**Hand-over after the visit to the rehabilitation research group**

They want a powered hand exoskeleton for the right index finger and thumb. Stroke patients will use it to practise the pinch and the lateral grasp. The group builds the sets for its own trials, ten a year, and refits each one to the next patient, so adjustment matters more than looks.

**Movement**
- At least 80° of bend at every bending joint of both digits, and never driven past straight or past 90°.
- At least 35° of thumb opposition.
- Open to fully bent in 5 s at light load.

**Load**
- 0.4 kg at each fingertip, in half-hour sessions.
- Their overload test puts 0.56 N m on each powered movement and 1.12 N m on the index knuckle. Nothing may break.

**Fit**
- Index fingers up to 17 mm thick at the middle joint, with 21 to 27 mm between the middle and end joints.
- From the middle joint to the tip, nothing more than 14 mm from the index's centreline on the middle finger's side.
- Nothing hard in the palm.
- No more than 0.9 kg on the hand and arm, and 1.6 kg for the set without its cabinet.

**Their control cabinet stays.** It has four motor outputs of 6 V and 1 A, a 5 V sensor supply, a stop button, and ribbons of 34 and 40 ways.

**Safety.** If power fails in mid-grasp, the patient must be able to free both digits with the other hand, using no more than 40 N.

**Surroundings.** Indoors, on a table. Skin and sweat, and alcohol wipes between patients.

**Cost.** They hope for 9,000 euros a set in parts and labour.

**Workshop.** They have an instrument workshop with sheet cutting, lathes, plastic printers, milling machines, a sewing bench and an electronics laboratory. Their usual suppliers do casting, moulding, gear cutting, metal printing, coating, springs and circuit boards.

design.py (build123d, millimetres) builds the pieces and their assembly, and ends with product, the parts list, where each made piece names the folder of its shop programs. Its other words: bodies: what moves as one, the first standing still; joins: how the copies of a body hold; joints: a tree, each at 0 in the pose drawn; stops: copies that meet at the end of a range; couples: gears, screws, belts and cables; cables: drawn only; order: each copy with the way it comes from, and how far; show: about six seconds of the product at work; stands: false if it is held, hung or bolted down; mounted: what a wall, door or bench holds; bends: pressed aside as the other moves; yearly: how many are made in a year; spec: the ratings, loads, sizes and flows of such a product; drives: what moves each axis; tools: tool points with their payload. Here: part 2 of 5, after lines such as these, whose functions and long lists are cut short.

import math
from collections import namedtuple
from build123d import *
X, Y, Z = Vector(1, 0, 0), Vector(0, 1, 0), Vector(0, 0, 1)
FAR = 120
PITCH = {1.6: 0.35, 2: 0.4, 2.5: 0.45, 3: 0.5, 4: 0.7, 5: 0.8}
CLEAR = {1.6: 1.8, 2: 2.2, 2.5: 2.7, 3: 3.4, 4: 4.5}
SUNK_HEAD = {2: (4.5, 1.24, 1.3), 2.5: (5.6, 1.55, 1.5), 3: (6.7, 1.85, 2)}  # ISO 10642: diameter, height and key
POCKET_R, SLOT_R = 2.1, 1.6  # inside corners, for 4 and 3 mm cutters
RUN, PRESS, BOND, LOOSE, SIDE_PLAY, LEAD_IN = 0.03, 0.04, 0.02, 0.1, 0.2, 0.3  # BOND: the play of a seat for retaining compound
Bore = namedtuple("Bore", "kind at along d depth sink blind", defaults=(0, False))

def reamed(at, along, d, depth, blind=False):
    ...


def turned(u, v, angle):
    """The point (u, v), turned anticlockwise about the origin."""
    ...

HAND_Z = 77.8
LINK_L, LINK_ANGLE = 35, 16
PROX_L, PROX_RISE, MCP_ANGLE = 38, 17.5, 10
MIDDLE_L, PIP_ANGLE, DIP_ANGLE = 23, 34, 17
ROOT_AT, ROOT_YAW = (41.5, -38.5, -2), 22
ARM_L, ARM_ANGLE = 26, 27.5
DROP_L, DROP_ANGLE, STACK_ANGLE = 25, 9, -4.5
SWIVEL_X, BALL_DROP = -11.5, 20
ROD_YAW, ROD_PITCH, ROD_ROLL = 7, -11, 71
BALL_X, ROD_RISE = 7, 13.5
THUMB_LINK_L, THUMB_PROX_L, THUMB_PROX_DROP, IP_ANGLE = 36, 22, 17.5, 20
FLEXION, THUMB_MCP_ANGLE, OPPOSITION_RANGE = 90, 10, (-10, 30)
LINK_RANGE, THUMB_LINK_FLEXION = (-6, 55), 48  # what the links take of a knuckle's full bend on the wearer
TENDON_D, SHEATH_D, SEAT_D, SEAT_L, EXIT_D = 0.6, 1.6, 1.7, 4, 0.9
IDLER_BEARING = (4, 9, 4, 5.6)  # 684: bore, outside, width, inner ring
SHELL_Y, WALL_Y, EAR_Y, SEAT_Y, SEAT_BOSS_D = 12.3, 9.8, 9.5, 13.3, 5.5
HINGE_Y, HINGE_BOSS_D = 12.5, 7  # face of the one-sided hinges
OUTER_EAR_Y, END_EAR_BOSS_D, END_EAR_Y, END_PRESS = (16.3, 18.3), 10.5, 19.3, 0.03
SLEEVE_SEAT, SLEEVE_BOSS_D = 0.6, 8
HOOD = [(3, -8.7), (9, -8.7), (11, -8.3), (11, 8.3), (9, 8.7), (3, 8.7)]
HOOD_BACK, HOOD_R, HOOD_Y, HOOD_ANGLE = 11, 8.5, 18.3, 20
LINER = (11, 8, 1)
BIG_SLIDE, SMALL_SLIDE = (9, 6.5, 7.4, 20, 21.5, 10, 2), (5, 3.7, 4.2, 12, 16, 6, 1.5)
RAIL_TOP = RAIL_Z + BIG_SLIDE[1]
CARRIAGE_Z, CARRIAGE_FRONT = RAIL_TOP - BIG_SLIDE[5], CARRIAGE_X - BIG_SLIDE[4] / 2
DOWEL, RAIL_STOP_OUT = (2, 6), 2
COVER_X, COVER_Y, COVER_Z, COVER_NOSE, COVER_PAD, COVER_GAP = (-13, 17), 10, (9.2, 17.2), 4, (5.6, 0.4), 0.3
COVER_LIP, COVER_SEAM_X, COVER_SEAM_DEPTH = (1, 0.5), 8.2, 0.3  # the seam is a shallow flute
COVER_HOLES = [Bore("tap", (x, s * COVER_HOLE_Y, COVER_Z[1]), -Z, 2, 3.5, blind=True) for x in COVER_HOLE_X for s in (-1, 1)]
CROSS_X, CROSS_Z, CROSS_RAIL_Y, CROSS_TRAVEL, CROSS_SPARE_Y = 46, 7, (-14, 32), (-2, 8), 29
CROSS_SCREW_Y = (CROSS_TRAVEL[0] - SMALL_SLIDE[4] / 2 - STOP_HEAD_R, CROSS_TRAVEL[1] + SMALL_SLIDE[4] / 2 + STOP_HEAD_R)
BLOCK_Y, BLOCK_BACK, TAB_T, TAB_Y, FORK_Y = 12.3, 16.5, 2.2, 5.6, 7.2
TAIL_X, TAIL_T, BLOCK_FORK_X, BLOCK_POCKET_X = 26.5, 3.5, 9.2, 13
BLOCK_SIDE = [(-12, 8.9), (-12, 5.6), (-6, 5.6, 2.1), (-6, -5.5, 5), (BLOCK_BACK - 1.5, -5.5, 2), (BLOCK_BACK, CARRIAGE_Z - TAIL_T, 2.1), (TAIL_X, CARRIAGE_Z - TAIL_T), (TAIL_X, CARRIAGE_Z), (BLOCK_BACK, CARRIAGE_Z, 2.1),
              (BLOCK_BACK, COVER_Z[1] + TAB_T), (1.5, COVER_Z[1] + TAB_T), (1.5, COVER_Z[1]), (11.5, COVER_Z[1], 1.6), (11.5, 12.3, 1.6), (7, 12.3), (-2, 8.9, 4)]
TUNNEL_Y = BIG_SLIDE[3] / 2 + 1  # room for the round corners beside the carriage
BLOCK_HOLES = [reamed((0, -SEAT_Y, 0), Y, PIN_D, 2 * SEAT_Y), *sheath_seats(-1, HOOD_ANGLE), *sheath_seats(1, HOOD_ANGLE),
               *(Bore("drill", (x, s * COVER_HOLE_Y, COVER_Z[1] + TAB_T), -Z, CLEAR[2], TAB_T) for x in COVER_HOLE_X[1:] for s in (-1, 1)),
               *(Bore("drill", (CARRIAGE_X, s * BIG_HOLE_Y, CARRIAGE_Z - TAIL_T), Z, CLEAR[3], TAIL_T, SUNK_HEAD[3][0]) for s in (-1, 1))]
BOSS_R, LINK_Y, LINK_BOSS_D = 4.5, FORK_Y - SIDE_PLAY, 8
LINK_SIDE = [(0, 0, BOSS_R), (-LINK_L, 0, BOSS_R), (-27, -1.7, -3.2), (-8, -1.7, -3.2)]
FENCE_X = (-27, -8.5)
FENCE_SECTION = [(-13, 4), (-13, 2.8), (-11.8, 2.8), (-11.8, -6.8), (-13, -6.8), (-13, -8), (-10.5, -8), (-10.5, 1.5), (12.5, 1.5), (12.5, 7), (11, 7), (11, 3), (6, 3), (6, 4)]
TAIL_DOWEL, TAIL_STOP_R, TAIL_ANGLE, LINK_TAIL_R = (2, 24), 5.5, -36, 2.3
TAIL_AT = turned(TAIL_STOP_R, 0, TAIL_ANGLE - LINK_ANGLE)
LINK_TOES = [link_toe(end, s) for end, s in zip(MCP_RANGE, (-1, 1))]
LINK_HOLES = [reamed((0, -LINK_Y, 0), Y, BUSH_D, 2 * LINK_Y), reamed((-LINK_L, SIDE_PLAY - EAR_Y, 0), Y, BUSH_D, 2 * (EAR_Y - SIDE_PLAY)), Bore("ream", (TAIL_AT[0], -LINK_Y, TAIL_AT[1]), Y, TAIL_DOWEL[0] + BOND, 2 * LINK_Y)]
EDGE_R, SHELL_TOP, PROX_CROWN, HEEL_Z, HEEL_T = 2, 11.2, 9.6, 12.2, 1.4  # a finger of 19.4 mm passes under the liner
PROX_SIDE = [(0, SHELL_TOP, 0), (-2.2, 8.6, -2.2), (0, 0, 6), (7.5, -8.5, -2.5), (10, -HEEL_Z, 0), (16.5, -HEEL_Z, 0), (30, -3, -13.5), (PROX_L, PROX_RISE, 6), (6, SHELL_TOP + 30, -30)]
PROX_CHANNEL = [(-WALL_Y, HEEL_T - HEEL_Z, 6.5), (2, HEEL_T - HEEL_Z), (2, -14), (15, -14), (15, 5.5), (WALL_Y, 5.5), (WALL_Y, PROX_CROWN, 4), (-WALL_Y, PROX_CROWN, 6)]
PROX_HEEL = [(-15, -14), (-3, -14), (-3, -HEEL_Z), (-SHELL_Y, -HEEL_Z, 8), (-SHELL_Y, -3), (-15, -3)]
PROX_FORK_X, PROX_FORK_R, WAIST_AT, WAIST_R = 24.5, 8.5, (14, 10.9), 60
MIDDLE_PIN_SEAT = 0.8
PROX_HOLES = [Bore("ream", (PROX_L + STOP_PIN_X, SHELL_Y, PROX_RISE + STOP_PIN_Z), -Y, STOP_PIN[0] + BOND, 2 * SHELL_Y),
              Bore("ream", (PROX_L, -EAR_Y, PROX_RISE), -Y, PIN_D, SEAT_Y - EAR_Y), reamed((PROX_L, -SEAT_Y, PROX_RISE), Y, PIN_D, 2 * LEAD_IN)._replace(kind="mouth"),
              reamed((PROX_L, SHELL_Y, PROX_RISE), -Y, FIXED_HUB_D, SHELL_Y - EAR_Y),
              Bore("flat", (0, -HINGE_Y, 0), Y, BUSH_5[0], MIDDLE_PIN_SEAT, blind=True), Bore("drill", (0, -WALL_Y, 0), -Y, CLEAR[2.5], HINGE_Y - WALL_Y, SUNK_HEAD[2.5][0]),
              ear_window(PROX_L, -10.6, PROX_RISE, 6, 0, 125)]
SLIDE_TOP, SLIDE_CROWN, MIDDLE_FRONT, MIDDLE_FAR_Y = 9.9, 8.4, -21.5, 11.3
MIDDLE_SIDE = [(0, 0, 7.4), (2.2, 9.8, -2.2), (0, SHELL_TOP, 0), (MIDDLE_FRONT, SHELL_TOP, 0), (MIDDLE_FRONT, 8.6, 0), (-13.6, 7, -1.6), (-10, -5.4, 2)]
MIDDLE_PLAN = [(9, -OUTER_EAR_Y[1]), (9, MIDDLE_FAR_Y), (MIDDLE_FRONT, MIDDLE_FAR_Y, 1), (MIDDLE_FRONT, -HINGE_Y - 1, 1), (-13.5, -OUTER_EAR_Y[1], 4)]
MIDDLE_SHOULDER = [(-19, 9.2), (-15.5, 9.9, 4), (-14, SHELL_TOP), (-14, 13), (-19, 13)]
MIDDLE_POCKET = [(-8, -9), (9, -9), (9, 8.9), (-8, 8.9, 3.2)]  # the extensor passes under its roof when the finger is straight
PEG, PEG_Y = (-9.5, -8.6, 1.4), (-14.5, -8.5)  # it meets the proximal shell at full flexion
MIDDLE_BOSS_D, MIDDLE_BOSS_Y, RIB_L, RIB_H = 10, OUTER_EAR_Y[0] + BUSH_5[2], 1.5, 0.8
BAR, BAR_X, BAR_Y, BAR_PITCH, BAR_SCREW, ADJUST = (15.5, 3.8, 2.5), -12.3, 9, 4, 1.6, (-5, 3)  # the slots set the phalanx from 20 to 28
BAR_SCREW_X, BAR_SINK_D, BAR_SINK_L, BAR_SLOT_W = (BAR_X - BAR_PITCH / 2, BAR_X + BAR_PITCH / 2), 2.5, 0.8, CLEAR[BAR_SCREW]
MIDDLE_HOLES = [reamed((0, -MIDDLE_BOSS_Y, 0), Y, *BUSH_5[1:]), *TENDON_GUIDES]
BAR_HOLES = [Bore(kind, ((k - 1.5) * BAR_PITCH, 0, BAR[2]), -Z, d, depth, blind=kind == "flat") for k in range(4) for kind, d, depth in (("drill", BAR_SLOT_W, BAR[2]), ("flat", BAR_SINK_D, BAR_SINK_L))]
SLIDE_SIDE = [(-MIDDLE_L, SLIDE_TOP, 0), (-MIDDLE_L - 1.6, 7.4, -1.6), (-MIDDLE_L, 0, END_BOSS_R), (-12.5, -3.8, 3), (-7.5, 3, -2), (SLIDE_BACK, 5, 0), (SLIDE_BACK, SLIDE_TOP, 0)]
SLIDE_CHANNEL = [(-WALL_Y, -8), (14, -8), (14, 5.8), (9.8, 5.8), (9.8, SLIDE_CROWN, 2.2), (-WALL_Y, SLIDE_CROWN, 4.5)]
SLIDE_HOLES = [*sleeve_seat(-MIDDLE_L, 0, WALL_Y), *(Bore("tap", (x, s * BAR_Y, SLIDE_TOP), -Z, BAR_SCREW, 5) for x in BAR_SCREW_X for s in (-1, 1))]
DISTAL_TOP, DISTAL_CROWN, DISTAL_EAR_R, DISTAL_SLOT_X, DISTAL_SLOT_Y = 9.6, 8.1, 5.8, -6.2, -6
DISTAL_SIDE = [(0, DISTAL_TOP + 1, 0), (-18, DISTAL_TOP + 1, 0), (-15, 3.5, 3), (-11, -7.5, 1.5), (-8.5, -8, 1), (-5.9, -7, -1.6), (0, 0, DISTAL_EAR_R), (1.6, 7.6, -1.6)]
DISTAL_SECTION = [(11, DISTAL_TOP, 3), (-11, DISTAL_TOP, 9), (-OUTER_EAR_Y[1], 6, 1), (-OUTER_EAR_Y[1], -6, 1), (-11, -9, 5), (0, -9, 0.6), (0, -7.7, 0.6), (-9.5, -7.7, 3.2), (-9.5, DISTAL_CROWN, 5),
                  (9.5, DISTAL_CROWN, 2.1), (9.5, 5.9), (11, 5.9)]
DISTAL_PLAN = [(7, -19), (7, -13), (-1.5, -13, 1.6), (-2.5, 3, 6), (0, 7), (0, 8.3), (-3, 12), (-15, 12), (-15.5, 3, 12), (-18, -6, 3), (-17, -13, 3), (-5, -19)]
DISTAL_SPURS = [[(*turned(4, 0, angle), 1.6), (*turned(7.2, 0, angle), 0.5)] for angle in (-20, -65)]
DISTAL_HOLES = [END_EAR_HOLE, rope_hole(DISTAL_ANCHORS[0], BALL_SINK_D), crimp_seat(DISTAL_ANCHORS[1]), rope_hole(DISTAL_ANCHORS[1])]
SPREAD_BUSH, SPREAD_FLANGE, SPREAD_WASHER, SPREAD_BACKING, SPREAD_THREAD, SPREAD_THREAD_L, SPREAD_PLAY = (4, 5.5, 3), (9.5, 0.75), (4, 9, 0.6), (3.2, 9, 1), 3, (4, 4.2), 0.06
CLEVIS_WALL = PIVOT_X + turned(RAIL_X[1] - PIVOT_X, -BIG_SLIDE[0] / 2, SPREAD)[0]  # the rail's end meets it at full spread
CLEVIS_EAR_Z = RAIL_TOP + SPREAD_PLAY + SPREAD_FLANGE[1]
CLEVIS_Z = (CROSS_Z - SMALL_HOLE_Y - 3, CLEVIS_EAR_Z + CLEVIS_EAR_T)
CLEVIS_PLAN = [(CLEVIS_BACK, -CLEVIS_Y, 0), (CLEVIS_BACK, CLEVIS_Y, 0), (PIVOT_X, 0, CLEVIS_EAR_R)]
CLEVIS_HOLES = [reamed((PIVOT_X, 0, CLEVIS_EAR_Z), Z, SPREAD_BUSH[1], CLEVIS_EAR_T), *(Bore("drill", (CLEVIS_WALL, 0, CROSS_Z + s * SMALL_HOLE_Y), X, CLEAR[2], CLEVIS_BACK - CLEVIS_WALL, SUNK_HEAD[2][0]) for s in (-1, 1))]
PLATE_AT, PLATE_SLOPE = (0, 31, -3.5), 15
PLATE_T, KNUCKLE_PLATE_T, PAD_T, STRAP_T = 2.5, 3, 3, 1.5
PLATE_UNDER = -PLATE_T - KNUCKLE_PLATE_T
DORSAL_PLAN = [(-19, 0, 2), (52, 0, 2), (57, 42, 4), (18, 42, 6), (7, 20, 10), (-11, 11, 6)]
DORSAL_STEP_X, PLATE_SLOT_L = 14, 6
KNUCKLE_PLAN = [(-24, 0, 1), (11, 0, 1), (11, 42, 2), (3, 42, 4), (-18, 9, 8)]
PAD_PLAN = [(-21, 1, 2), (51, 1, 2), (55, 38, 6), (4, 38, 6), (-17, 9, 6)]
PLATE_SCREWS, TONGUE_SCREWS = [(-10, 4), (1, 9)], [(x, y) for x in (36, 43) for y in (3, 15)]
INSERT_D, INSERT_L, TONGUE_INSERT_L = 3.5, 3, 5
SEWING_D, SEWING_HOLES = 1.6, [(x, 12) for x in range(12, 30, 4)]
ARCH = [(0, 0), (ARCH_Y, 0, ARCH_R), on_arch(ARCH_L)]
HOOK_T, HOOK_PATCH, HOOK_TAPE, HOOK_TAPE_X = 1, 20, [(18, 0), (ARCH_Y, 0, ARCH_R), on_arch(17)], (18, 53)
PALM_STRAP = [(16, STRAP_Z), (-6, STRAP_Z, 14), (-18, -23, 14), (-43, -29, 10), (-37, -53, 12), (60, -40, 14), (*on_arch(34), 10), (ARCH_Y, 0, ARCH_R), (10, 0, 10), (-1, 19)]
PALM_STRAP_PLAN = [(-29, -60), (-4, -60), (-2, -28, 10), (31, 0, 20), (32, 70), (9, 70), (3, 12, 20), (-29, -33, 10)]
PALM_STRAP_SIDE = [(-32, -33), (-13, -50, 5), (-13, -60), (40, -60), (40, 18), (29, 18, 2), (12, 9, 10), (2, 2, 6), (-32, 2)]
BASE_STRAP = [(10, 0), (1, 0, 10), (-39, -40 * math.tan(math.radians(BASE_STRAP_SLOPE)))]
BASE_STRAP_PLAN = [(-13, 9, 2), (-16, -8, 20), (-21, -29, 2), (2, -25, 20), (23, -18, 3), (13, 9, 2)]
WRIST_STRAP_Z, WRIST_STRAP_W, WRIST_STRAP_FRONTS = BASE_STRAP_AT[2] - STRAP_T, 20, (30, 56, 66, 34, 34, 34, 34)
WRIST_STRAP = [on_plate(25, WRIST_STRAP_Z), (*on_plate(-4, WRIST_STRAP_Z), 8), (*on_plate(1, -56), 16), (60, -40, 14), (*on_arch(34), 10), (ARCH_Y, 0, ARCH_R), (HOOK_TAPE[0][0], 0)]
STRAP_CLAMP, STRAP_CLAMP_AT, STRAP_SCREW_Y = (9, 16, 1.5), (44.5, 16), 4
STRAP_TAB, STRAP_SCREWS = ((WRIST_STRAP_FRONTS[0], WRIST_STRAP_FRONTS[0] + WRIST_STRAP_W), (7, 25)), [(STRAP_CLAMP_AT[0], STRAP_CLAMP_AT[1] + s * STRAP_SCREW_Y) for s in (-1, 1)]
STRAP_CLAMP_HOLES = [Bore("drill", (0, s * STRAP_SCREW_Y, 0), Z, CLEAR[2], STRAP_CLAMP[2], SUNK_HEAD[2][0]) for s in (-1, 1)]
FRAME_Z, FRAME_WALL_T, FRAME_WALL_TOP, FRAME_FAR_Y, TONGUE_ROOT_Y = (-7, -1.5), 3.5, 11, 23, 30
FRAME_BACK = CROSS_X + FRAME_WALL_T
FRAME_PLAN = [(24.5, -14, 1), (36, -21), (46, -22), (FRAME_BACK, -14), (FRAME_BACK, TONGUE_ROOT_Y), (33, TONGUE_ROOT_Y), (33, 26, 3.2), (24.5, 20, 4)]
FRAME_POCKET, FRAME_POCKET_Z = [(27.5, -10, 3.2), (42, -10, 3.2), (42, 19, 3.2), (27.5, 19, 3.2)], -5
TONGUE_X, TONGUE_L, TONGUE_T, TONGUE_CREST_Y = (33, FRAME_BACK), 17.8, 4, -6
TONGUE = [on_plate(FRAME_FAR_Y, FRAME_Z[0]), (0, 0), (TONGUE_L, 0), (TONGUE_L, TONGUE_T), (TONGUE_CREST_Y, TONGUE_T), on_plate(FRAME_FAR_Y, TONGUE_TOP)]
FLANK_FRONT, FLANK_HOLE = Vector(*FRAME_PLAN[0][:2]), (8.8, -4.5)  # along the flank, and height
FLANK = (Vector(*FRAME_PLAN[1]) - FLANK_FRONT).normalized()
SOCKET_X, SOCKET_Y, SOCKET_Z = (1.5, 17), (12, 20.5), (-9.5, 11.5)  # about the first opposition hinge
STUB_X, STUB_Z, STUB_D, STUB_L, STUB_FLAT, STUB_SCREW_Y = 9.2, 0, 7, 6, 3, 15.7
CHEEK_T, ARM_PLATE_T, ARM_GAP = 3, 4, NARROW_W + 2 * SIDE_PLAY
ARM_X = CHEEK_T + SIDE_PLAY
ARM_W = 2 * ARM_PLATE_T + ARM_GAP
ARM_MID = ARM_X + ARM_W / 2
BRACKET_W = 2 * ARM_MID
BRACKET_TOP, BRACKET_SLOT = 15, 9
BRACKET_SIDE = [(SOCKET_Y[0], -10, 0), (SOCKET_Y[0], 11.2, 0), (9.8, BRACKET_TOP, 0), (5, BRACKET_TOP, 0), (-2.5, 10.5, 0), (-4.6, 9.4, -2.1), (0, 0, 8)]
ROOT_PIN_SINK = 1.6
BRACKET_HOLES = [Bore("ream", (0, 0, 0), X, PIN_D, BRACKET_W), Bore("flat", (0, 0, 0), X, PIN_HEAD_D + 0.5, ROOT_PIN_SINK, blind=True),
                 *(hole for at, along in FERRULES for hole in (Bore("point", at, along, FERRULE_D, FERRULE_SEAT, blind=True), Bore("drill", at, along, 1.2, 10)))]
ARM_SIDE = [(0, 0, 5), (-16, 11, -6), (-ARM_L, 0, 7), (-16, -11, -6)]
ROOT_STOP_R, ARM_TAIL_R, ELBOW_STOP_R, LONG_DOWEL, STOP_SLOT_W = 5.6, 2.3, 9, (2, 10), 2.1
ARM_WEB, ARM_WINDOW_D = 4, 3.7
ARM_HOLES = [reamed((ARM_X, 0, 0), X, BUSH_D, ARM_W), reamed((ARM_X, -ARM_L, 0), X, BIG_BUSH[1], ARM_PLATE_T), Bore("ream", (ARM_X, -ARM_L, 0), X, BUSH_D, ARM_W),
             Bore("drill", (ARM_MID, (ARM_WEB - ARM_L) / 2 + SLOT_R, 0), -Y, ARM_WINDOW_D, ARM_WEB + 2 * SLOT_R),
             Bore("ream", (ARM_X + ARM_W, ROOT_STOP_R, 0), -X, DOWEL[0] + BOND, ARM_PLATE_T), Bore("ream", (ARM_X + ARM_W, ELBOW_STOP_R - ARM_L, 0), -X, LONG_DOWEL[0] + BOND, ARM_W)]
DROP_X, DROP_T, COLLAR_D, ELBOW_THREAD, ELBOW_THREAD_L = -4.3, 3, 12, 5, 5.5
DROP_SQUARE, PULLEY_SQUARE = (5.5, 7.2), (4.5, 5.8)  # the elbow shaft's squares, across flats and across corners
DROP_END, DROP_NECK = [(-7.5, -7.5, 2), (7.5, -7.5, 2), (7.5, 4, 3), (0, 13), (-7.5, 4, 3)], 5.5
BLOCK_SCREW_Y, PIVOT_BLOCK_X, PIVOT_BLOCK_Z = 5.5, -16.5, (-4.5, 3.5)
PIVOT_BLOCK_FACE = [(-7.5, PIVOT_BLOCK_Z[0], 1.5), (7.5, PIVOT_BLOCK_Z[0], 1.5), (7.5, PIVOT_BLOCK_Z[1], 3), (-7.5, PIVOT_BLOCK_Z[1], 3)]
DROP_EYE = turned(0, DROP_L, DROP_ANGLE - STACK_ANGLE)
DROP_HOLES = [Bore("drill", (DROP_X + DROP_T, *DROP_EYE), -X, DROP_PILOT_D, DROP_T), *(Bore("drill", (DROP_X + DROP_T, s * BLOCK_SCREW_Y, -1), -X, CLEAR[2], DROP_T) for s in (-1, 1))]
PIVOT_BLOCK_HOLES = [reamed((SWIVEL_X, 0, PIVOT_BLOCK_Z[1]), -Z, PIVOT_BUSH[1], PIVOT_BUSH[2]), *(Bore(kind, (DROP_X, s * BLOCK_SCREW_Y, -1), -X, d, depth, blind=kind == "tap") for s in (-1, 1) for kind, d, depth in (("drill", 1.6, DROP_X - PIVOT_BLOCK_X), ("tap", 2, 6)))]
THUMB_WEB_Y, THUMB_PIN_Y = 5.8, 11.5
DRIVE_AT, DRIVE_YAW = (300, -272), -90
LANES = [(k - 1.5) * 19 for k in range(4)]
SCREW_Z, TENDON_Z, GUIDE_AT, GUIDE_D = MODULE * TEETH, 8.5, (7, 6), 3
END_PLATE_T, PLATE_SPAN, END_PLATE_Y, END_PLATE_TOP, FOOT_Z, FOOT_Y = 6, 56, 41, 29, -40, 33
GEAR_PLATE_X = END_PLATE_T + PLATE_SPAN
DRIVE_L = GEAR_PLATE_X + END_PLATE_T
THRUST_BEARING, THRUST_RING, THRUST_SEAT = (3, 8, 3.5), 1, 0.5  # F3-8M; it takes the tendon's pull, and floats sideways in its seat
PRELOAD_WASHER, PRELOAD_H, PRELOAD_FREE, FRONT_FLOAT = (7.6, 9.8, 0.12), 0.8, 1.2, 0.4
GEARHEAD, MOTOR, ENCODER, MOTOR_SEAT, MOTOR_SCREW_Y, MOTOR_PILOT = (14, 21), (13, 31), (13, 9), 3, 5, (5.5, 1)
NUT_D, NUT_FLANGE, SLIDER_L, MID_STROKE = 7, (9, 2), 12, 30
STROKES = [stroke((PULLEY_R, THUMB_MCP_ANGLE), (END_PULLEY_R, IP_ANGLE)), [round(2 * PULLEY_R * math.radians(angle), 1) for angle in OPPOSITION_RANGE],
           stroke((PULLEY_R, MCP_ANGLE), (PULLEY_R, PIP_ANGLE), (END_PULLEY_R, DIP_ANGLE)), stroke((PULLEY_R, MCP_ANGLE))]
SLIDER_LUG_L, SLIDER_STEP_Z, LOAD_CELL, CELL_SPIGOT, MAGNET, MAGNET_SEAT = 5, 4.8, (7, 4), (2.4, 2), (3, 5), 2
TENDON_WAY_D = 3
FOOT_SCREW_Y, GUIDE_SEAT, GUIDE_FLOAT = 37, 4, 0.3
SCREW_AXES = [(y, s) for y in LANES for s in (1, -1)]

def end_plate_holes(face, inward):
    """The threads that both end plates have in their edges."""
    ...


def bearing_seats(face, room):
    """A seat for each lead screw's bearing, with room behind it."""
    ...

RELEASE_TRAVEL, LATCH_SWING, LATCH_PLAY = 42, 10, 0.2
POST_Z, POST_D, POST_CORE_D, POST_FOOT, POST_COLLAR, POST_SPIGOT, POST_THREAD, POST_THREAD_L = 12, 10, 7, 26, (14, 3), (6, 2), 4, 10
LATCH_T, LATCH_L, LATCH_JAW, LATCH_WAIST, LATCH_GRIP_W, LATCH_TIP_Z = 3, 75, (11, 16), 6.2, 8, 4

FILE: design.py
ANCHOR_BACK, ANCHOR_T, ANCHOR_BUSH, ANCHOR_BOSS_R, ANCHOR_BAR_W = -POST_FOOT - RELEASE_TRAVEL - LATCH_T, 6, (POST_D, 12, 20), 8, 10
ANCHOR_FRONT, ANCHOR_Z, POST_END = ANCHOR_BACK - ANCHOR_T, SCREW_Z + TENDON_Z, ANCHOR_BACK - ANCHOR_BUSH[2] - LATCH_PLAY
LATCH_SCREW, LATCH_SCREW_HEAD, LATCH_SCREW_SEAT, LATCH_WASHER, LATCH_SPRING_T, LATCH_SPRING_GAP, POST_WASHER = (4, 6, 3, 7), (7, 3, 2), 1.5, (4.3, 9, 0.8), 0.5, 0.7, (4.3, 12, 1)  # the shoulder's and the thread's sizes
LATCH_STOP = turned(LATCH_L - LATCH_GRIP_W, LATCH_TIP_Z + (LATCH_GRIP_W + DOWEL[0]) / 2, LATCH_SWING)
# The tensioners turn by hand under their lock nuts, 6 mm in and 3.5 out, which covers the middle phalanx's settings; each sheath's ferrule stands loose in a socket, so the sheath is not wound up.
TENSIONER_THREAD, TENSIONER_L, TENSIONER_HEAD, TENSIONER_OUT, TENSIONER_SOCKET, LOCK_NUT = 4, 18, (8, 5), 8.5, (2.9, 4), (9, 2.5)


def anchor_outline():
    """Two bars for the tensioners on a stem; the upper bar runs on as the horn."""
    inner, outer, end, r = ANCHOR_Z - ANCHOR_BAR_W / 2, ANCHOR_Z + ANCHOR_BAR_W / 2, LANES[-1] + ANCHOR_BAR_W / 2, 3.2
    horn = LATCH_STOP[1] - 3
    return [(-end, -outer, 4), (end, -outer, 4), (end, -inner, 4), (ANCHOR_BOSS_R, -inner, r), (ANCHOR_BOSS_R, inner, r), (end, inner, 10), (end + 12, horn, 10), (LATCH_L, horn, 3), (LATCH_L, horn + 7, 3), (end + 12, horn + 7, 10), (end, outer, 10),
            (-end, outer, 4), (-end, inner, 4), (-ANCHOR_BOSS_R, inner, r), (-ANCHOR_BOSS_R, -inner, r), (-end, -inner, 4)]


ANCHOR_HOLES = [*(Bore("bore", (ANCHOR_BACK, 0, s * POST_Z), -X, *ANCHOR_BUSH[1:], ANCHOR_BUSH[1] + 2 * LEAD_IN) for s in (-1, 1)), *(Bore("tap", (ANCHOR_BACK, y, s * ANCHOR_Z), -X, TENSIONER_THREAD, ANCHOR_T) for y, s in SCREW_AXES),
                Bore("flat", (ANCHOR_BACK, 0, 0), -X, LATCH_SCREW[0], LATCH_SCREW_SEAT, blind=True), Bore("tap", (ANCHOR_BACK, 0, 0), -X, LATCH_SCREW[2], LATCH_SCREW_SEAT + LATCH_SCREW[3] + 1, blind=True),
                Bore("ream", (ANCHOR_BACK, *LATCH_STOP), -X, DOWEL[0] + BOND, ANCHOR_T)]
# Each jaw lies against a groove's core, and its throat clears the post by 0.6 mm when the latch is open.
LATCH_THROAT = [(-POST_CORE_D / 2, LATCH_WAIST, POST_D / 2 + 0.6), (-POST_CORE_D / 2, LATCH_JAW[1], 1), (-LATCH_JAW[0], LATCH_JAW[1], 4)]
LATCH = [(LATCH_L, LATCH_TIP_Z - LATCH_GRIP_W / 2, 3), (LATCH_L, LATCH_TIP_Z + LATCH_GRIP_W / 2, 3), (LATCH_L - 20, LATCH_TIP_Z + LATCH_GRIP_W / 2, 10), (LATCH_JAW[0], LATCH_WAIST, 10), *LATCH_THROAT, (-LATCH_JAW[0], -LATCH_WAIST, 4),
         *((-y, -z, r) for y, z, r in LATCH_THROAT), (LATCH_JAW[0], -4, 6), (LATCH_L - 20, LATCH_TIP_Z - LATCH_GRIP_W / 2, 10)]
GUIDES = [(y + s * GUIDE_AT[0], s * (SCREW_Z + GUIDE_AT[1])) for y, s in SCREW_AXES]
SHEATH_PLATE_HOLES = [*end_plate_holes(END_PLATE_T, -X), *bearing_seats(0, FRONT_FLOAT), *(Bore("flat", (END_PLATE_T, y, z), -X, GUIDE_D + 0.05, GUIDE_SEAT + GUIDE_FLOAT, GUIDE_D + 2 * LEAD_IN, True) for y, z in GUIDES),
                      *(Bore("flat", (END_PLATE_T, y, s * SCREW_Z), -X, THRUST_BEARING[1] + SIDE_PLAY, THRUST_SEAT, blind=True) for y, s in SCREW_AXES),
                      *(Bore("drill", (END_PLATE_T, y, 0), -X, GEARHEAD[0] + 0.5, END_PLATE_T) for y in LANES),
                      *(Bore("drill", (END_PLATE_T, y, s * ANCHOR_Z), -X, TENDON_WAY_D, END_PLATE_T) for y, s in SCREW_AXES),
                      *(hole for s in (-1, 1) for hole in (Bore("drill", (0, 0, s * POST_Z), X, CLEAR[POST_THREAD], END_PLATE_T), Bore("flat", (0, 0, s * POST_Z), X, POST_SPIGOT[0], POST_SPIGOT[1] + SIDE_PLAY, POST_SPIGOT[0] + 2 * LEAD_IN, True)))]
GEAR_PLATE_HOLES = [*end_plate_holes(GEAR_PLATE_X, X), *bearing_seats(GEAR_PLATE_X, PRELOAD_H), *(Bore("flat", (GEAR_PLATE_X, y, z), X, GUIDE_D + 0.05, GUIDE_SEAT, GUIDE_D + 2 * LEAD_IN, True) for y, z in GUIDES), *(hole for y in LANES for hole in (
    Bore("drill", (GEAR_PLATE_X, y, 0), X, MOTOR_PILOT[0] + 0.1, END_PLATE_T), Bore("bore", (GEAR_PLATE_X, y, 0), X, GEARHEAD[0] + RUN, MOTOR_SEAT, GEARHEAD[0] + 2 * LEAD_IN, True),
    *(Bore("drill", (DRIVE_L, y + s * MOTOR_SCREW_Y, 0), -X, CLEAR[2], END_PLATE_T - MOTOR_SEAT, SUNK_HEAD[2][0]) for s in (-1, 1))))]

# ---- Sensor board, support plate and cuff
BOARD_X, BOARD_Y, BOARD_REAR, BOARD_T, BOARD_SPACER = (-24, 111), 31.5, (DRIVE_L + 6, 37), 1.6, (2.7, 5, 4)
BOARD_EDGE = [(BOARD_X[0], BOARD_Y, EDGE_R), (BOARD_REAR[0], BOARD_Y, EDGE_R), (BOARD_REAR[0] + BOARD_REAR[1] - BOARD_Y, BOARD_REAR[1], EDGE_R), (BOARD_X[1], BOARD_REAR[1], EDGE_R)]
BOARD_PLAN = [*((x, -y, r) for x, y, r in BOARD_EDGE), *BOARD_EDGE[::-1]]
BOARD_Z = FOOT_Z + BOARD_SPACER[2]
# Each magnet's south pole passes 1.7 mm over the dies, with 130 mT. The unipolar switches trip between 20.5 and 35.5 mT, which is 3.1 to 2.4 mm from the magnet's axis: 0.8 to 0.1 mm before the full stroke ends.
SOCKET_PITCH, HEADER_X, HALL_REACH = 7.4, (92, 104), 2.3
HALL_X = [[round(MID_STROKE + SLIDER_LUG_L / 2 + s * ((high - low) / 2 + HALL_REACH), 1) for s in (-1, 1)] for low, high in STROKES]
BOARD_SCREWS = [(x, s * y) for x, y in ((-4, 2 * SOCKET_PITCH), (83, 27.5)) for s in (-1, 1)]
MOTOR_SOCKETS, CELL_SOCKETS = [(-19.5, (2 * k - 3) * SOCKET_PITCH) for k in range(4)], [(-11, (k - 3.5) * SOCKET_PITCH) for k in range(8)]
PICO_PITCH, PICO_END, PICO_DEPTH, PICO_H, PICO_WALL, PICO_PLUG_H, PICO_LOCK = 1.25, 3, 3.2, 4.2, 0.4, 4.3, 0.06  # PicoBlade, upright
HEADERS, HEADER_WALL, HEADER_EAR, HEADER_LATCH = [(8.8, 50.8, 11), (8.8, 58.4, 11)], 1.2, (5.9, 15), (5, 2.5, 27, 2)  # boxed headers with long latches, 2 x 17 and 2 x 20 at 2.54
SUPPORT_T, SUPPORT_X, SUPPORT_Y, SUPPORT_WINDOWS, RUBBER_FOOT = 3, (BOARD_X[0] - 1, BOARD_X[1] + 1), END_PLATE_Y + 1, [((2, 77), 31), ((89, 105), 28), ((-18, -9), 28)], (10, 8.4, 3)
RUBBER_FEET = [(x, s * (SUPPORT_Y - 7)) for x in (SUPPORT_X[0] + 7, SUPPORT_X[1] - 7) for s in (-1, 1)]
FOOT_SCREWS = [(x, s * FOOT_SCREW_Y) for x in (END_PLATE_T / 2, DRIVE_L - END_PLATE_T / 2) for s in (-1, 1)]
# The wrist is extended by 20 degrees. The cuff lies 145 to 210 mm behind it, clear of the elbow's crease, and carries only the sheaths, which slide through a comb on its thumb side.
WRIST_AT, WRIST_ANGLE, CUFF_FROM_WRIST, CUFF_ROLL = (70, 20, -28), 20, 145, 60
CUFF_X, CUFF_T, CUFF_R, CUFF_TOP_R, CUFF_FLAT = (0, 65), 3, 34, 24, 4  # for a forearm of 260 mm girth
CUFF_PLATE, CUFF_PLATE_HOLE, COMB_X, COMB, COMB_PITCH, COMB_HOLE = (CUFF_X[1], 26, 3), 5, CUFF_X[1] / 2, (8, 16), 5.5, (3.2, 4.2)
COMB_WAYS = [((k - 1.5) * COMB_PITCH, CUFF_PLATE[2] + (COMB[1] - CUFF_PLATE[2] + s * COMB_PITCH) / 2) for k in range(4) for s in (1, -1)]
CUFF_HALF = CUFF_R + CUFF_FLAT
CUFF = [(1, -2 * CUFF_HALF), (CUFF_HALF, -2 * CUFF_HALF, CUFF_R), (CUFF_HALF, 0, CUFF_TOP_R), (-CUFF_HALF, 0, CUFF_TOP_R), (-CUFF_HALF, -2 * CUFF_HALF, CUFF_R), (-1, -2 * CUFF_HALF)]
CUFF_STRAP_Z = -CUFF_TOP_R
CUFF_STRAP = [(-CUFF_HALF - HOOK_T, CUFF_STRAP_Z), (-CUFF_HALF - HOOK_T, -2 * CUFF_HALF, CUFF_R), (CUFF_HALF, -2 * CUFF_HALF, CUFF_R), (CUFF_HALF, CUFF_STRAP_Z)]
CUFF_STRAP_X, CUFF_STRAP_W = (5, 35), 25

# ---- Fasteners: head diameter, head height and key
CAP_HEAD, BUTTON_HEAD = {1.6: (3, 1.6, 1.5), 2: (3.8, 2, 1.5), 4: (7, 4, 3)}, {2.5: (4.7, 1.4, 1.5), 3: (5.7, 1.65, 2), 4: (7.6, 2.2, 2.5)}
PAN_HEAD, WASHER, ROD_WASHER, END_PLAY = (4, 1.6, 2.2), (2.7, 6, 0.5), (3.2, 7, 0.5), 0.1
KNUCKLE_PIN_L, THUMB_PIN_L = 2 * (SEAT_Y + IDLER_BEARING[2]) + END_PLAY, SEAT_Y + IDLER_BEARING[2] + THUMB_PIN_Y + END_PLAY
SPREAD_PIN_L, ROOT_PIN_L = CLEVIS_Z[1] + SPREAD_WASHER[2] - RAIL_TOP, BRACKET_W - ROOT_PIN_SINK + END_PLAY
MIDDLE_PIN_L, MIDDLE_HEAD = MIDDLE_BOSS_Y + END_PLAY - HINGE_Y + MIDDLE_PIN_SEAT, (7, 1.2)
SLEEVE_L = END_EAR_Y + END_PLAY - HINGE_Y + SLEEVE_SEAT

# ---- Where the links stand
HAND = Pos(0, 0, HAND_Z)
LINK = HAND * Rot(0, -LINK_ANGLE, 0)
PROX = LINK * Pos(-LINK_L, 0, 0) * Rot(0, LINK_ANGLE - MCP_ANGLE, 0) * Pos(-PROX_L, 0, -PROX_RISE)
KNUCKLE = PROX * Pos(PROX_L, 0, PROX_RISE)
MIDDLE = PROX * Rot(0, -PIP_ANGLE, 0)
DISTAL = MIDDLE * Pos(-MIDDLE_L, 0, 0) * Rot(0, -DIP_ANGLE, 0)
ON_PLATE, ON_ROOT = Pos(*PLATE_AT) * Rot(-PLATE_SLOPE, 0, 0), Pos(*ROOT_AT) * Rot(0, 0, ROOT_YAW)
PLATE, ROOT = HAND * ON_PLATE, HAND * ON_ROOT
ARM = ROOT * Rot(-ARM_ANGLE, 0, 0)
ELBOW = ARM * Pos(0, -ARM_L, 0) * Rot(ARM_ANGLE + DROP_ANGLE, 0, 0)
STACK = ELBOW * Pos(0, 0, -DROP_L) * Rot(STACK_ANGLE - DROP_ANGLE, 0, 0)
PIVOT = STACK * Pos(SWIVEL_X, 0, 0)
BALL = PIVOT * Pos(0, 0, -BALL_DROP)
ROD = BALL * Rot(-STACK_ANGLE, 0, 0) * Rot(0, 0, ROD_YAW) * Rot(0, ROD_PITCH, 0) * Rot(ROD_ROLL, 0, 0)
THUMB = ROD * Pos(-BALL_X, 0, -ROD_RISE)
THUMB_PROX = THUMB * Pos(-THUMB_LINK_L, 0, 0)
TIP = THUMB_PROX * Pos(-THUMB_PROX_L, 0, -THUMB_PROX_DROP) * Rot(0, -IP_ANGLE, 0)
DRIVE = Pos(*DRIVE_AT, RUBBER_FOOT[2] + SUPPORT_T - FOOT_Z) * Rot(0, 0, DRIVE_YAW)
FOREARM = HAND * Pos(*WRIST_AT) * Rot(0, -WRIST_ANGLE, 0) * Rot(CUFF_ROLL, 0, 0) * Pos(CUFF_FROM_WRIST, 0, CUFF_HALF)


def at(frame, x=0, y=0, z=0):
    return [round(v, 6) for v in (frame * Pos(x, y, z)).position]


def way(frame, direction):
    return [round(v, 9) for v in (frame * Pos(direction)).position - frame.position]


def facing(frame, point, direction):
    """A place at that point of the frame, with its Z axis along that direction."""
    return frame * Location(Plane(point, z_dir=direction))


FRAME_HOLES = [reamed(at(ON_ROOT, STUB_X, SOCKET_Y[0], STUB_Z), way(ON_ROOT, Y), STUB_D, STUB_L + 0.5, True), Bore("tap", at(ON_ROOT, SOCKET_X[0], STUB_SCREW_Y, STUB_Z), way(ON_ROOT, X), 3, STUB_X - SOCKET_X[0] - 2),
               *(Bore("tap", (FRAME_BACK, y, CROSS_Z), -X, 2, FRAME_WALL_T) for y in CROSS_SCREW_Y), *(Bore("tap", (x, y, FRAME_Z[0]), Z, 2, FRAME_Z[1] - FRAME_Z[0]) for x, y in STRAP_SCREWS),
               *(Bore("drill", at(ON_PLATE, x, y, TONGUE_T), way(ON_PLATE, -Z), CLEAR[2.5], TONGUE_T) for x, y in TONGUE_SCREWS), Bore("point", tuple(FLANK_FRONT + FLANK * FLANK_HOLE[0] + Z * FLANK_HOLE[1]), Z.cross(FLANK), 1.5, 2.5, blind=True)]


# ======== Sketches and features
def belt(circles):
    """The face inside a belt that runs anticlockwise round the circles."""
    runs, edges = [], []
    for (x0, y0, r0), (x1, y1, r1) in zip(circles, circles[1:] + circles[:1]):
        angle = math.atan2(y1 - y0, x1 - x0) - math.asin((r1 - r0) / math.hypot(x1 - x0, y1 - y0))
        out = Vector(math.sin(angle), -math.cos(angle))
        runs.append((Vector(x0, y0) + out * r0, Vector(x1, y1) + out * r1, Vector(math.cos(angle), math.sin(angle))))
    for (start, stop, along), (onward, _, _) in zip(runs, runs[1:] + runs[:1]):
        if (stop - start).length > 1e-5:
            edges.append(Edge.make_line(start, stop))
        if (onward - stop).length > 1e-5:
            edges.append(Edge.make_tangent_arc(stop, along, onward))
    return Face(Wire(edges))


def turn_at(before, corner, after):
    """The directions into and out of a corner, and its angle in radians, positive to the left."""
    a, b = (Vector(*corner[:2]) - Vector(*before[:2])).normalized(), (Vector(*after[:2]) - Vector(*corner[:2])).normalized()
    return a, b, math.atan2(a.cross(b).Z, a.dot(b))


def outline(corners):
    """The face inside a polygon with rounded corners."""
    circles = []
    for before, corner, after in zip(corners[-1:] + corners[:-1], corners, corners[1:] + corners[:1]):
        a, _, angle = turn_at(before, corner, after)
        r = math.copysign(corner[2], angle) if len(corner) > 2 else 0
        centre = Vector(*corner[:2]) - a * (r * math.tan(angle / 2)) + Z.cross(a) * r
        circles.append((centre.X, centre.Y, r))
    return belt(circles)


def beside(path, distance):
    """An open path of rounded corners, moved to its right."""
    moved = []
    for k, point in enumerate(path):
        before = path[k - 1] if k else tuple(2 * p - q for p, q in zip(point[:2], path[1]))
        after = path[k + 1] if k + 1 < len(path) else tuple(2 * p - q for p, q in zip(point[:2], before))
        a, b, angle = turn_at(before, point, after)
        place = Vector(*point[:2]) + (a + b).normalized().cross(Z) * (distance / math.cos(angle / 2))
        moved.append((place.X, place.Y, point[2] + math.copysign(1, angle) * distance) if len(point) > 2 else (place.X, place.Y))
    return moved


def strip(path, near, far):
    """The section of a strap or plate that lies between two distances to the right of a path."""
    return outline(beside(path, far) + beside(path, near)[::-1])


def disc(u, v, d):
    return Face(Wire.make_circle(d / 2, Plane((u, v, 0))))


def rectangle(us, vs, r=0):
    return outline([(us[0], vs[0], r), (us[1], vs[0], r), (us[1], vs[1], r), (us[0], vs[1], r)])


def side(sketch, y):
    return Plane.XZ.offset(-y) * sketch


def plan(sketch, z):
    return Plane.XY.offset(z) * sketch


def across(sketch, x):
    return Plane.YZ.offset(x) * sketch


def half_section(points):
    """A turned piece's section through its Z axis, from (radius, z) points."""
    return Plane.XZ * outline(points)


def tap_drill(hole):
    """Diameter and depth of the drilling under a thread."""
    return round(hole.d - PITCH[hole.d], 2), hole.depth + 2 * PITCH[hole.d] * hole.blind


def drill(holes):
    """Cuts the holes into the part that is being built."""
    for hole in holes:
        r, mouth = hole.d / 2, max(hole.sink - hole.d, 0) / 2
        points = [(0, 0), *([(r + mouth, 0), (r, mouth)] if mouth else [(r, 0)]), (r, hole.depth)]
        if hole.kind == "tap" and hole.blind:
            core, depth = tap_drill(hole)
            points += [(core / 2, hole.depth), (core / 2, depth)]
        axis, tip = Axis(Vector(hole.at), Vector(hole.along)), 0.3 * hole.d * (hole.kind == "point")
        revolve(Plane(axis.position, z_dir=axis.direction) * half_section([*points, (0, points[-1][1] + tip)]), axis, mode=Mode.SUBTRACT)


def grooved(d, width, radius, grooves):
    """The rim of a pulley, from z = 0 up; radius is that of the tendons' middle."""
    root = radius - TENDON_D / 2
    return [(d / 2, 0), *(p for z, w in grooves for p in ((d / 2, z - w / 2), (root, z - w / 2), (root, z + w / 2), (d / 2, z + w / 2))), (d / 2, width)]


def hood(angle):
    """The block that holds a pair of sheaths behind a pulley."""
    with BuildSketch() as sketch:
        add(outline(HOOD).rotate(Axis.Z, angle))
        Circle(HOOD_R, mode=Mode.SUBTRACT)
    return sketch.sketch.face()


def stop_slot(radius, start, span):
    """The way of a dowel that lies at an angle as drawn, and meets the slot's ends at the ends of a range."""
    play = math.degrees((STOP_SLOT_W - DOWEL[0]) / 2 / radius)
    with BuildSketch() as slot:
        with BuildLine(mode=Mode.PRIVATE) as middle:
            CenterArc((0, 0), radius, start + span[0] + play, span[1] - span[0] - 2 * play)
        SlotArc(middle.edge(), STOP_SLOT_W)
    return slot.sketch.face()


def course(path):
    """The straights and bends of an open path of rounded corners, in turn."""
    edges, start = [], Vector(*path[0][:2])
    for before, corner, after in zip(path, path[1:], path[2:]):
        a, b, angle = turn_at(before, corner, after)
        back = corner[2] * math.tan(abs(angle) / 2)
        edges += [Edge.make_line(start, Vector(*corner[:2]) - a * back), Edge.make_tangent_arc(Vector(*corner[:2]) - a * back, a, start := Vector(*corner[:2]) + b * back)]
    return [*edges, Edge.make_line(start, Vector(*path[-1][:2]))]


def soft_strip(path, thickness, xs):
    """A strip of even width that lies to the right of a path across X, or to its left if the thickness is negative."""
    with BuildPart() as cloth:
        extrude(across(strip(path, *sorted((0, thickness))), xs[0]), xs[1] - xs[0], dir=X)
    return cloth.part


def slanted_strip(path, thickness, fronts, width):
    """The same with its front edge at an X of its own in each bend and at each end, so that its straights slant."""
    faces = []
    for k, edge in enumerate(course(path)):
        start, stop = across(edge, fronts[(k + 1) // 2]), across(edge, fronts[k // 2 + 1])
        faces.append(Face.extrude(start, X * width) if k % 2 else Face.extrude(Edge.make_line(start @ 0, stop @ 1), X * width))
    with BuildPart() as cloth:
        add(Solid.thicken(Shell(faces), -thickness))
    return cloth.part


def soft_sheet(path, thickness, top_view, side_view=None):
    """A strip that is trimmed to its outlines from above and from the side."""
    surface = Shell([Face.extrude(across(edge, -FAR / 2), X * FAR) for edge in course(path)])
    faces = (surface & Solid.extrude(plan(outline(top_view), -FAR / 2), Z * FAR)).faces()
    if side_view:
        faces = (Shell(faces) & Solid.extrude(side(outline(side_view), -FAR), Y * 2 * FAR)).faces()
    with BuildPart() as cloth:
        add(Solid.thicken(Shell(faces), -thickness))
    return cloth.part


def rim_edges(part, y, chosen):
    return [edge for edge in part.edges() if all(abs(v.Y - y) < 1e-4 for v in edge.vertices()) and chosen(edge @ 0.5)]


# ======== Hand back
def make_dorsal_plate():
    with BuildPart() as plate:
        extrude(across(strip(ARCH, 0, PLATE_T), -FAR / 2), FAR, dir=X)
        extrude(across(strip(ARCH, PLATE_T, -PLATE_UNDER), DORSAL_STEP_X), FAR / 2, dir=X)
        extrude(plan(outline(DORSAL_PLAN), -FAR / 2), FAR, dir=Z, mode=Mode.INTERSECT)
        with BuildSketch():
            with Locations(*((x + PLATE_SLOT_L / 4, y) for x, y in PLATE_SCREWS)):
                SlotOverall(PLATE_SLOT_L, CLEAR[2.5] + 0.2)
            with Locations(*SEWING_HOLES):
                Circle(SEWING_D / 2)
        extrude(amount=PLATE_UNDER, mode=Mode.SUBTRACT)
        drill(Bore("drill", (x, y, 0), -Z, INSERT_D, -PLATE_UNDER) for x, y in TONGUE_SCREWS)
        extrude(across(strip(HOOK_TAPE, 0, HOOK_T), HOOK_TAPE_X[0]), HOOK_TAPE_X[1] - HOOK_TAPE_X[0], dir=X, mode=Mode.SUBTRACT)
    return plate.part


def make_hook_tape():
    return soft_strip(HOOK_TAPE, HOOK_T, HOOK_TAPE_X)


def make_hook_patch():
    with BuildPart() as patch:
        with BuildSketch():
            RectangleRounded(HOOK_PATCH, HOOK_PATCH, EDGE_R)
        extrude(amount=HOOK_T)
    return patch.part


def make_knuckle_plate():
    with BuildPart() as plate:
        extrude(across(strip(ARCH, PLATE_T, -PLATE_UNDER), -FAR / 2), FAR, dir=X)
        extrude(plan(outline(KNUCKLE_PLAN), -FAR / 2), FAR, dir=Z, mode=Mode.INTERSECT)
        drill(Bore("drill", (x, y, -PLATE_T), -Z, INSERT_D, KNUCKLE_PLATE_T) for x, y in PLATE_SCREWS)
    return plate.part


def make_dorsal_pad():
    return soft_sheet(beside(ARCH, -PLATE_UNDER), PAD_T, PAD_PLAN)


def make_palm_strap():
    return soft_sheet(PALM_STRAP, STRAP_T, PALM_STRAP_PLAN, PALM_STRAP_SIDE)


def make_thumb_base_strap():
    return soft_sheet(BASE_STRAP, -STRAP_T, BASE_STRAP_PLAN)


def make_wrist_strap():
    with BuildPart() as strap:
        add(slanted_strip(WRIST_STRAP, STRAP_T, WRIST_STRAP_FRONTS, WRIST_STRAP_W))
        underside = Plane(ON_PLATE.inverse() * Pos(0, 0, WRIST_STRAP_Z))
        with BuildSketch(underside):
            add(rectangle(*STRAP_TAB))
        extrude(amount=STRAP_T)
        with BuildSketch(underside), Locations(*STRAP_SCREWS):
            Circle(CLEAR[2] / 2)
        extrude(amount=STRAP_T, mode=Mode.SUBTRACT)
    return strap.part


def make_strap_clamp(holes=STRAP_CLAMP_HOLES):
    with BuildPart() as bar:
        with BuildSketch():
            RectangleRounded(*STRAP_CLAMP[:2], EDGE_R)
        extrude(amount=STRAP_CLAMP[2])
        drill(holes)
    return bar.part


def make_dorsal_frame(holes=FRAME_HOLES):
    with BuildPart() as frame:
        extrude(plan(outline(FRAME_PLAN), FRAME_Z[0]), FRAME_Z[1] - FRAME_Z[0], dir=Z)
        extrude(plan(outline(FRAME_POCKET), FRAME_POCKET_Z), FRAME_Z[1] - FRAME_POCKET_Z, dir=Z, mode=Mode.SUBTRACT)
        extrude(across(rectangle((CROSS_RAIL_Y[0] - 2, FRAME_FAR_Y), (FRAME_Z[0], FRAME_WALL_TOP), 0), CROSS_X), FRAME_WALL_T, dir=X)
        extrude(ON_ROOT * plan(rectangle(SOCKET_X, SOCKET_Y), SOCKET_Z[0]), SOCKET_Z[1] - SOCKET_Z[0], dir=Z)
        extrude(ON_PLATE * across(outline(TONGUE), TONGUE_X[0]), TONGUE_X[1] - TONGUE_X[0], dir=X)
        extrude(ON_PLATE * across(rectangle((-POCKET_R, FAR), (-FAR, 0), POCKET_R), 0), FAR, dir=X, mode=Mode.SUBTRACT)
        drill(holes)
    return frame.part


def make_spread_clevis(holes=CLEVIS_HOLES):
    with BuildPart() as clevis:
        extrude(plan(belt(CLEVIS_PLAN), CLEVIS_Z[0]), CLEVIS_Z[1] - CLEVIS_Z[0], dir=Z)
        extrude(across(rectangle((-FAR, FAR), (-FAR, CLEVIS_EAR_Z)), CLEVIS_WALL), FAR, dir=-X, mode=Mode.SUBTRACT)
        drill(holes)
    return clevis.part

# ======== Index finger
def make_knuckle_block(holes=BLOCK_HOLES):
    with BuildPart() as block:
        extrude(side(outline(BLOCK_SIDE), -BLOCK_Y), 2 * BLOCK_Y, dir=Y)
        for s in (-1, 1):
            extrude(side(hood(HOOD_ANGLE), s * BLOCK_Y), HOOD_Y - BLOCK_Y, dir=s * Y)
            extrude(side(disc(0, 0, SEAT_BOSS_D), s * BLOCK_Y), SEAT_Y - BLOCK_Y, dir=s * Y)
        extrude(across(rectangle((-TUNNEL_Y, TUNNEL_Y), (CARRIAGE_Z, COVER_Z[1]), POCKET_R), -FAR / 2), FAR, dir=X, mode=Mode.SUBTRACT)
        extrude(plan(rectangle((-FAR, FAR), (-TAB_Y, TAB_Y)), COVER_Z[1]), TAB_T, dir=Z, mode=Mode.SUBTRACT)
        extrude(plan(rectangle((-FAR, BLOCK_POCKET_X), (-FORK_Y, FORK_Y), POCKET_R), CARRIAGE_Z - TAIL_T), FAR, dir=-Z, mode=Mode.SUBTRACT)
        extrude(plan(rectangle((-FAR, BLOCK_FORK_X), (-FORK_Y, FORK_Y), POCKET_R), CARRIAGE_Z), FAR, dir=-Z, mode=Mode.SUBTRACT)
        extrude(side(stop_slot(TAIL_STOP_R, TAIL_ANGLE, LINK_RANGE), 0), BLOCK_Y, dir=Y, both=True, mode=Mode.SUBTRACT)
        drill(holes)
    return block.part


def make_rail_cover(holes=COVER_HOLES):
    """It hides the rail as far as the clevis, which it meets when the slide is home; two raised pads lie under the block's tabs, and a lip runs round the rail's mouth."""
    half, nose = BIG_SLIDE[0] / 2 + COVER_GAP, COVER_X[0] + COVER_NOSE
    with BuildPart() as cover:
        extrude(across(rectangle((-COVER_Y, COVER_Y), COVER_Z), nose), COVER_X[1] - nose, dir=X)
        chamfer(cover.edges().filter_by(Axis.X).group_by(Axis.Z)[-1], 1)
        extrude(plan(rectangle((-FAR, FAR), (-COVER_PAD[0], COVER_PAD[0])), COVER_Z[1]), COVER_PAD[1], dir=-Z, mode=Mode.SUBTRACT)
        extrude(across(outline([(COVER_PAD[1] - COVER_Y, COVER_Z[0]), (COVER_Y - COVER_PAD[1], COVER_Z[0]), (COVER_Y - COVER_PAD[1], COVER_Z[1] - COVER_PAD[1], 1),
                                (COVER_PAD[1] - COVER_Y, COVER_Z[1] - COVER_PAD[1], 1)]), COVER_X[0]), COVER_NOSE, dir=X)
        lip_y, lip_z = half + COVER_LIP[0], RAIL_TOP + COVER_GAP + COVER_LIP[0]
        extrude(across(outline([(-lip_y, COVER_Z[0]), (lip_y, COVER_Z[0]), (lip_y, lip_z, COVER_LIP[0]), (-lip_y, lip_z, COVER_LIP[0])]), COVER_X[0]), COVER_LIP[1], dir=-X)
        for s in (-1, 1):
            extrude(plan(disc(COVER_SEAM_X, s * (COVER_Y + SLOT_R - COVER_SEAM_DEPTH), 2 * SLOT_R), 0), FAR, dir=Z, mode=Mode.SUBTRACT)
        extrude(across(rectangle((-half, half), (0, RAIL_TOP + COVER_GAP)), -FAR / 2), FAR, dir=X, mode=Mode.SUBTRACT)
        extrude(across(rectangle((-FAR, FAR), (0, RAIL_TOP - BIG_SLIDE[6] + COVER_GAP)), CARRIAGE_FRONT - COVER_GAP), FAR, dir=X, mode=Mode.SUBTRACT)
        drill(holes)
    return cover.part


def make_knuckle_link(holes=LINK_HOLES):
    with BuildPart() as link:
        extrude(side(belt(LINK_SIDE), -LINK_Y), 2 * LINK_Y, dir=Y)
        extrude(side(disc(-LINK_L, 0, LINK_BOSS_D), 0), EAR_Y - SIDE_PLAY, dir=Y, both=True)
        for shape in (*map(outline, LINK_TOES), belt([LINK_SIDE[0], (*TAIL_AT, LINK_TAIL_R)])):
            extrude(side(shape, -LINK_Y), 2 * LINK_Y, dir=Y)
        extrude(across(outline(FENCE_SECTION), FENCE_X[0]), FENCE_X[1] - FENCE_X[0], dir=X)
        drill(holes)
    return link.part


def prox_rim(point):
    """Whether the flank's edge through this point is rounded."""
    return point.X > PROX_SIDE[5][0] - 0.1 or point.Z > SHELL_TOP - 0.1


def make_proximal_shell(holes=PROX_HOLES):
    with BuildPart() as shell:
        extrude(side(belt(PROX_SIDE), -SHELL_Y), 2 * SHELL_Y, dir=Y)
        fillet([edge for s in (-1, 1) for edge in rim_edges(shell, s * SHELL_Y, prox_rim)], EDGE_R)
        extrude(across(outline(PROX_CHANNEL), -FAR / 2), FAR, dir=X, mode=Mode.SUBTRACT)
        extrude(across(outline(PROX_HEEL), -FAR / 2), FAR, dir=X, mode=Mode.SUBTRACT)
        extrude(plan(rectangle((PROX_FORK_X, FAR), (-EAR_Y, EAR_Y), PROX_FORK_R), 0), FAR, dir=Z, mode=Mode.SUBTRACT)
        extrude(plan(disc(WAIST_AT[0], WAIST_AT[1] + WAIST_R, 2 * WAIST_R), 0), FAR, dir=Z, mode=Mode.SUBTRACT)
        extrude(side(disc(PROX_L, PROX_RISE, SEAT_BOSS_D), -SHELL_Y), SEAT_Y - SHELL_Y, dir=-Y)
        extrude(side(disc(0, 0, HINGE_BOSS_D), -SHELL_Y), HINGE_Y - SHELL_Y, dir=-Y)
        drill(holes)
    return shell.part


def make_middle_shell(holes=MIDDLE_HOLES):
    with BuildPart() as shell:
        extrude(side(belt(MIDDLE_SIDE), -OUTER_EAR_Y[1]), OUTER_EAR_Y[1] - HINGE_Y, dir=Y)
        extrude(side(rectangle((MIDDLE_FRONT, 0), (SLIDE_TOP, SHELL_TOP)), -HINGE_Y), HINGE_Y + MIDDLE_FAR_Y, dir=Y)
        extrude(side(rectangle((-RIB_L, 0), (SHELL_TOP, SHELL_TOP + RIB_H)), -HINGE_Y), HINGE_Y + MIDDLE_FAR_Y, dir=Y)
        extrude(plan(outline(MIDDLE_PLAN), -FAR / 2), FAR, dir=Z, mode=Mode.INTERSECT)
        extrude(across(outline(MIDDLE_SHOULDER), -FAR / 2), FAR, dir=X, mode=Mode.SUBTRACT)
        extrude(side(outline(MIDDLE_POCKET), -OUTER_EAR_Y[0]), OUTER_EAR_Y[0] - HINGE_Y, dir=Y, mode=Mode.SUBTRACT)
        extrude(side(belt([MIDDLE_SIDE[-1], PEG]), PEG_Y[0]), -HINGE_Y - PEG_Y[0], dir=Y)
        extrude(side(disc(*PEG[:2], 2 * PEG[2]), -HINGE_Y), HINGE_Y + PEG_Y[1], dir=Y)
        extrude(side(disc(0, 0, MIDDLE_BOSS_D), -OUTER_EAR_Y[1]), MIDDLE_BOSS_Y - OUTER_EAR_Y[1], dir=-Y)
        with BuildSketch(Plane.XY.offset(SLIDE_TOP)):
            with Locations(*((BAR_X + sum(ADJUST) / 2, s * BAR_Y) for s in (-1, 1))):
                SlotCenterToCenter(BAR_PITCH + ADJUST[1] - ADJUST[0], BAR_SLOT_W)
        extrude(amount=SHELL_TOP - SLIDE_TOP, mode=Mode.SUBTRACT)
        drill(holes)
    return shell.part


def make_middle_slide(holes=SLIDE_HOLES):
    with BuildPart() as slide:
        extrude(side(belt(SLIDE_SIDE), -SHELL_Y), SHELL_Y + MIDDLE_FAR_Y, dir=Y)
        extrude(across(outline(SLIDE_CHANNEL), -FAR / 2), FAR, dir=X, mode=Mode.SUBTRACT)
        extrude(side(disc(-MIDDLE_L, 0, SLEEVE_BOSS_D), -SHELL_Y), HINGE_Y - SHELL_Y, dir=-Y)
        drill(holes)
    return slide.part


def make_clamp_bar(holes=BAR_HOLES):
    with BuildPart() as bar:
        Box(*BAR, align=(Align.CENTER, Align.CENTER, Align.MIN))
        drill(holes)
    return bar.part


def end_shell(section, flank, top_view, holes, spurs=()):
    """An open-ended shell for the last phalanx, with one ear outside its end pulley."""
    with BuildPart() as shell:
        extrude(across(outline(section), -FAR / 2), FAR, dir=X)
        extrude(side(belt(flank), -FAR / 2), FAR, dir=Y, mode=Mode.INTERSECT)
        extrude(plan(outline(top_view), -FAR / 2), FAR, dir=Z, mode=Mode.INTERSECT)
        extrude(across(rectangle((-OUTER_EAR_Y[0], DISTAL_SLOT_Y), (-FAR, -DISTAL_SLOT_X), SLOT_R), DISTAL_SLOT_X), FAR, dir=X, mode=Mode.SUBTRACT)
        extrude(side(disc(0, 0, END_EAR_BOSS_D), -OUTER_EAR_Y[0]), END_EAR_Y - OUTER_EAR_Y[0], dir=-Y)
        for spur in spurs:
            extrude(side(belt(spur), -OUTER_EAR_Y[1]), OUTER_EAR_Y[1] - OUTER_EAR_Y[0], dir=Y)
        drill(holes)
    return shell.part


def make_distal_shell(holes=DISTAL_HOLES):
    return end_shell(DISTAL_SECTION, DISTAL_SIDE, DISTAL_PLAN, holes, DISTAL_SPURS)


def make_shell_liner():
    with BuildPart() as liner:
        with BuildSketch():
            RectangleRounded(*LINER[:2], EDGE_R)
        extrude(amount=-LINER[2])
    return liner.part


# ======== Opposition chain
def make_opposition_bracket(holes=BRACKET_HOLES):
    with BuildPart() as bracket:
        extrude(across(belt(BRACKET_SIDE), 0), BRACKET_W, dir=X)
        extrude(plan(rectangle((CHEEK_T, BRACKET_W - CHEEK_T), (-FAR, BRACKET_SLOT), POCKET_R), BRACKET_SLOT), FAR, dir=-Z, mode=Mode.SUBTRACT)
        extrude(plan(rectangle((ARM_MID - ARM_GAP / 2, ARM_MID + ARM_GAP / 2), (-FAR, 0), SLOT_R), 0), FAR, dir=Z, mode=Mode.SUBTRACT)
        extrude(side(disc(STUB_X, STUB_Z, STUB_D - RUN), SOCKET_Y[0]), STUB_L, dir=Y)
        extrude(side(rectangle((0, STUB_X - STUB_FLAT), (-STUB_D, STUB_D)), SOCKET_Y[0] + 1), STUB_L, dir=Y, mode=Mode.SUBTRACT)
        extrude(across(stop_slot(ROOT_STOP_R, -ARM_ANGLE, OPPOSITION_RANGE), BRACKET_W), CHEEK_T, dir=-X, mode=Mode.SUBTRACT)
        drill(holes)
    return bracket.part


def make_opposition_link(holes=ARM_HOLES):
    with BuildPart() as link:
        extrude(across(belt(ARM_SIDE), ARM_X), ARM_W, dir=X)
        extrude(across(belt([ARM_SIDE[0], (ROOT_STOP_R, 0, ARM_TAIL_R)]), ARM_X), ARM_W, dir=X)
        for ys in ((-FAR, -(ARM_L + ARM_WEB) / 2), ((ARM_WEB - ARM_L) / 2, FAR)):
            extrude(plan(rectangle((ARM_MID - ARM_GAP / 2, ARM_MID + ARM_GAP / 2), ys, SLOT_R), -FAR / 2), FAR, dir=Z, mode=Mode.SUBTRACT)
        drill(holes)
    return link.part


def make_drop_link(holes=DROP_HOLES, broached=True):
    with BuildPart() as link:
        with BuildSketch(Plane.YZ.offset(DROP_X)):
            add(belt([(0, 0, DROP_NECK), (*DROP_EYE, DROP_NECK)]))
            add(outline(DROP_END))
            if broached:
                with Locations(DROP_EYE):
                    Rectangle(DROP_SQUARE[0], DROP_SQUARE[0], mode=Mode.SUBTRACT)
        extrude(amount=DROP_T, dir=X)
        drill(holes)
    return link.part


def make_pivot_block(holes=PIVOT_BLOCK_HOLES):
    with BuildPart() as block:
        extrude(across(outline(PIVOT_BLOCK_FACE), PIVOT_BLOCK_X), DROP_X - PIVOT_BLOCK_X, dir=X)
        drill(holes)
    return block.part
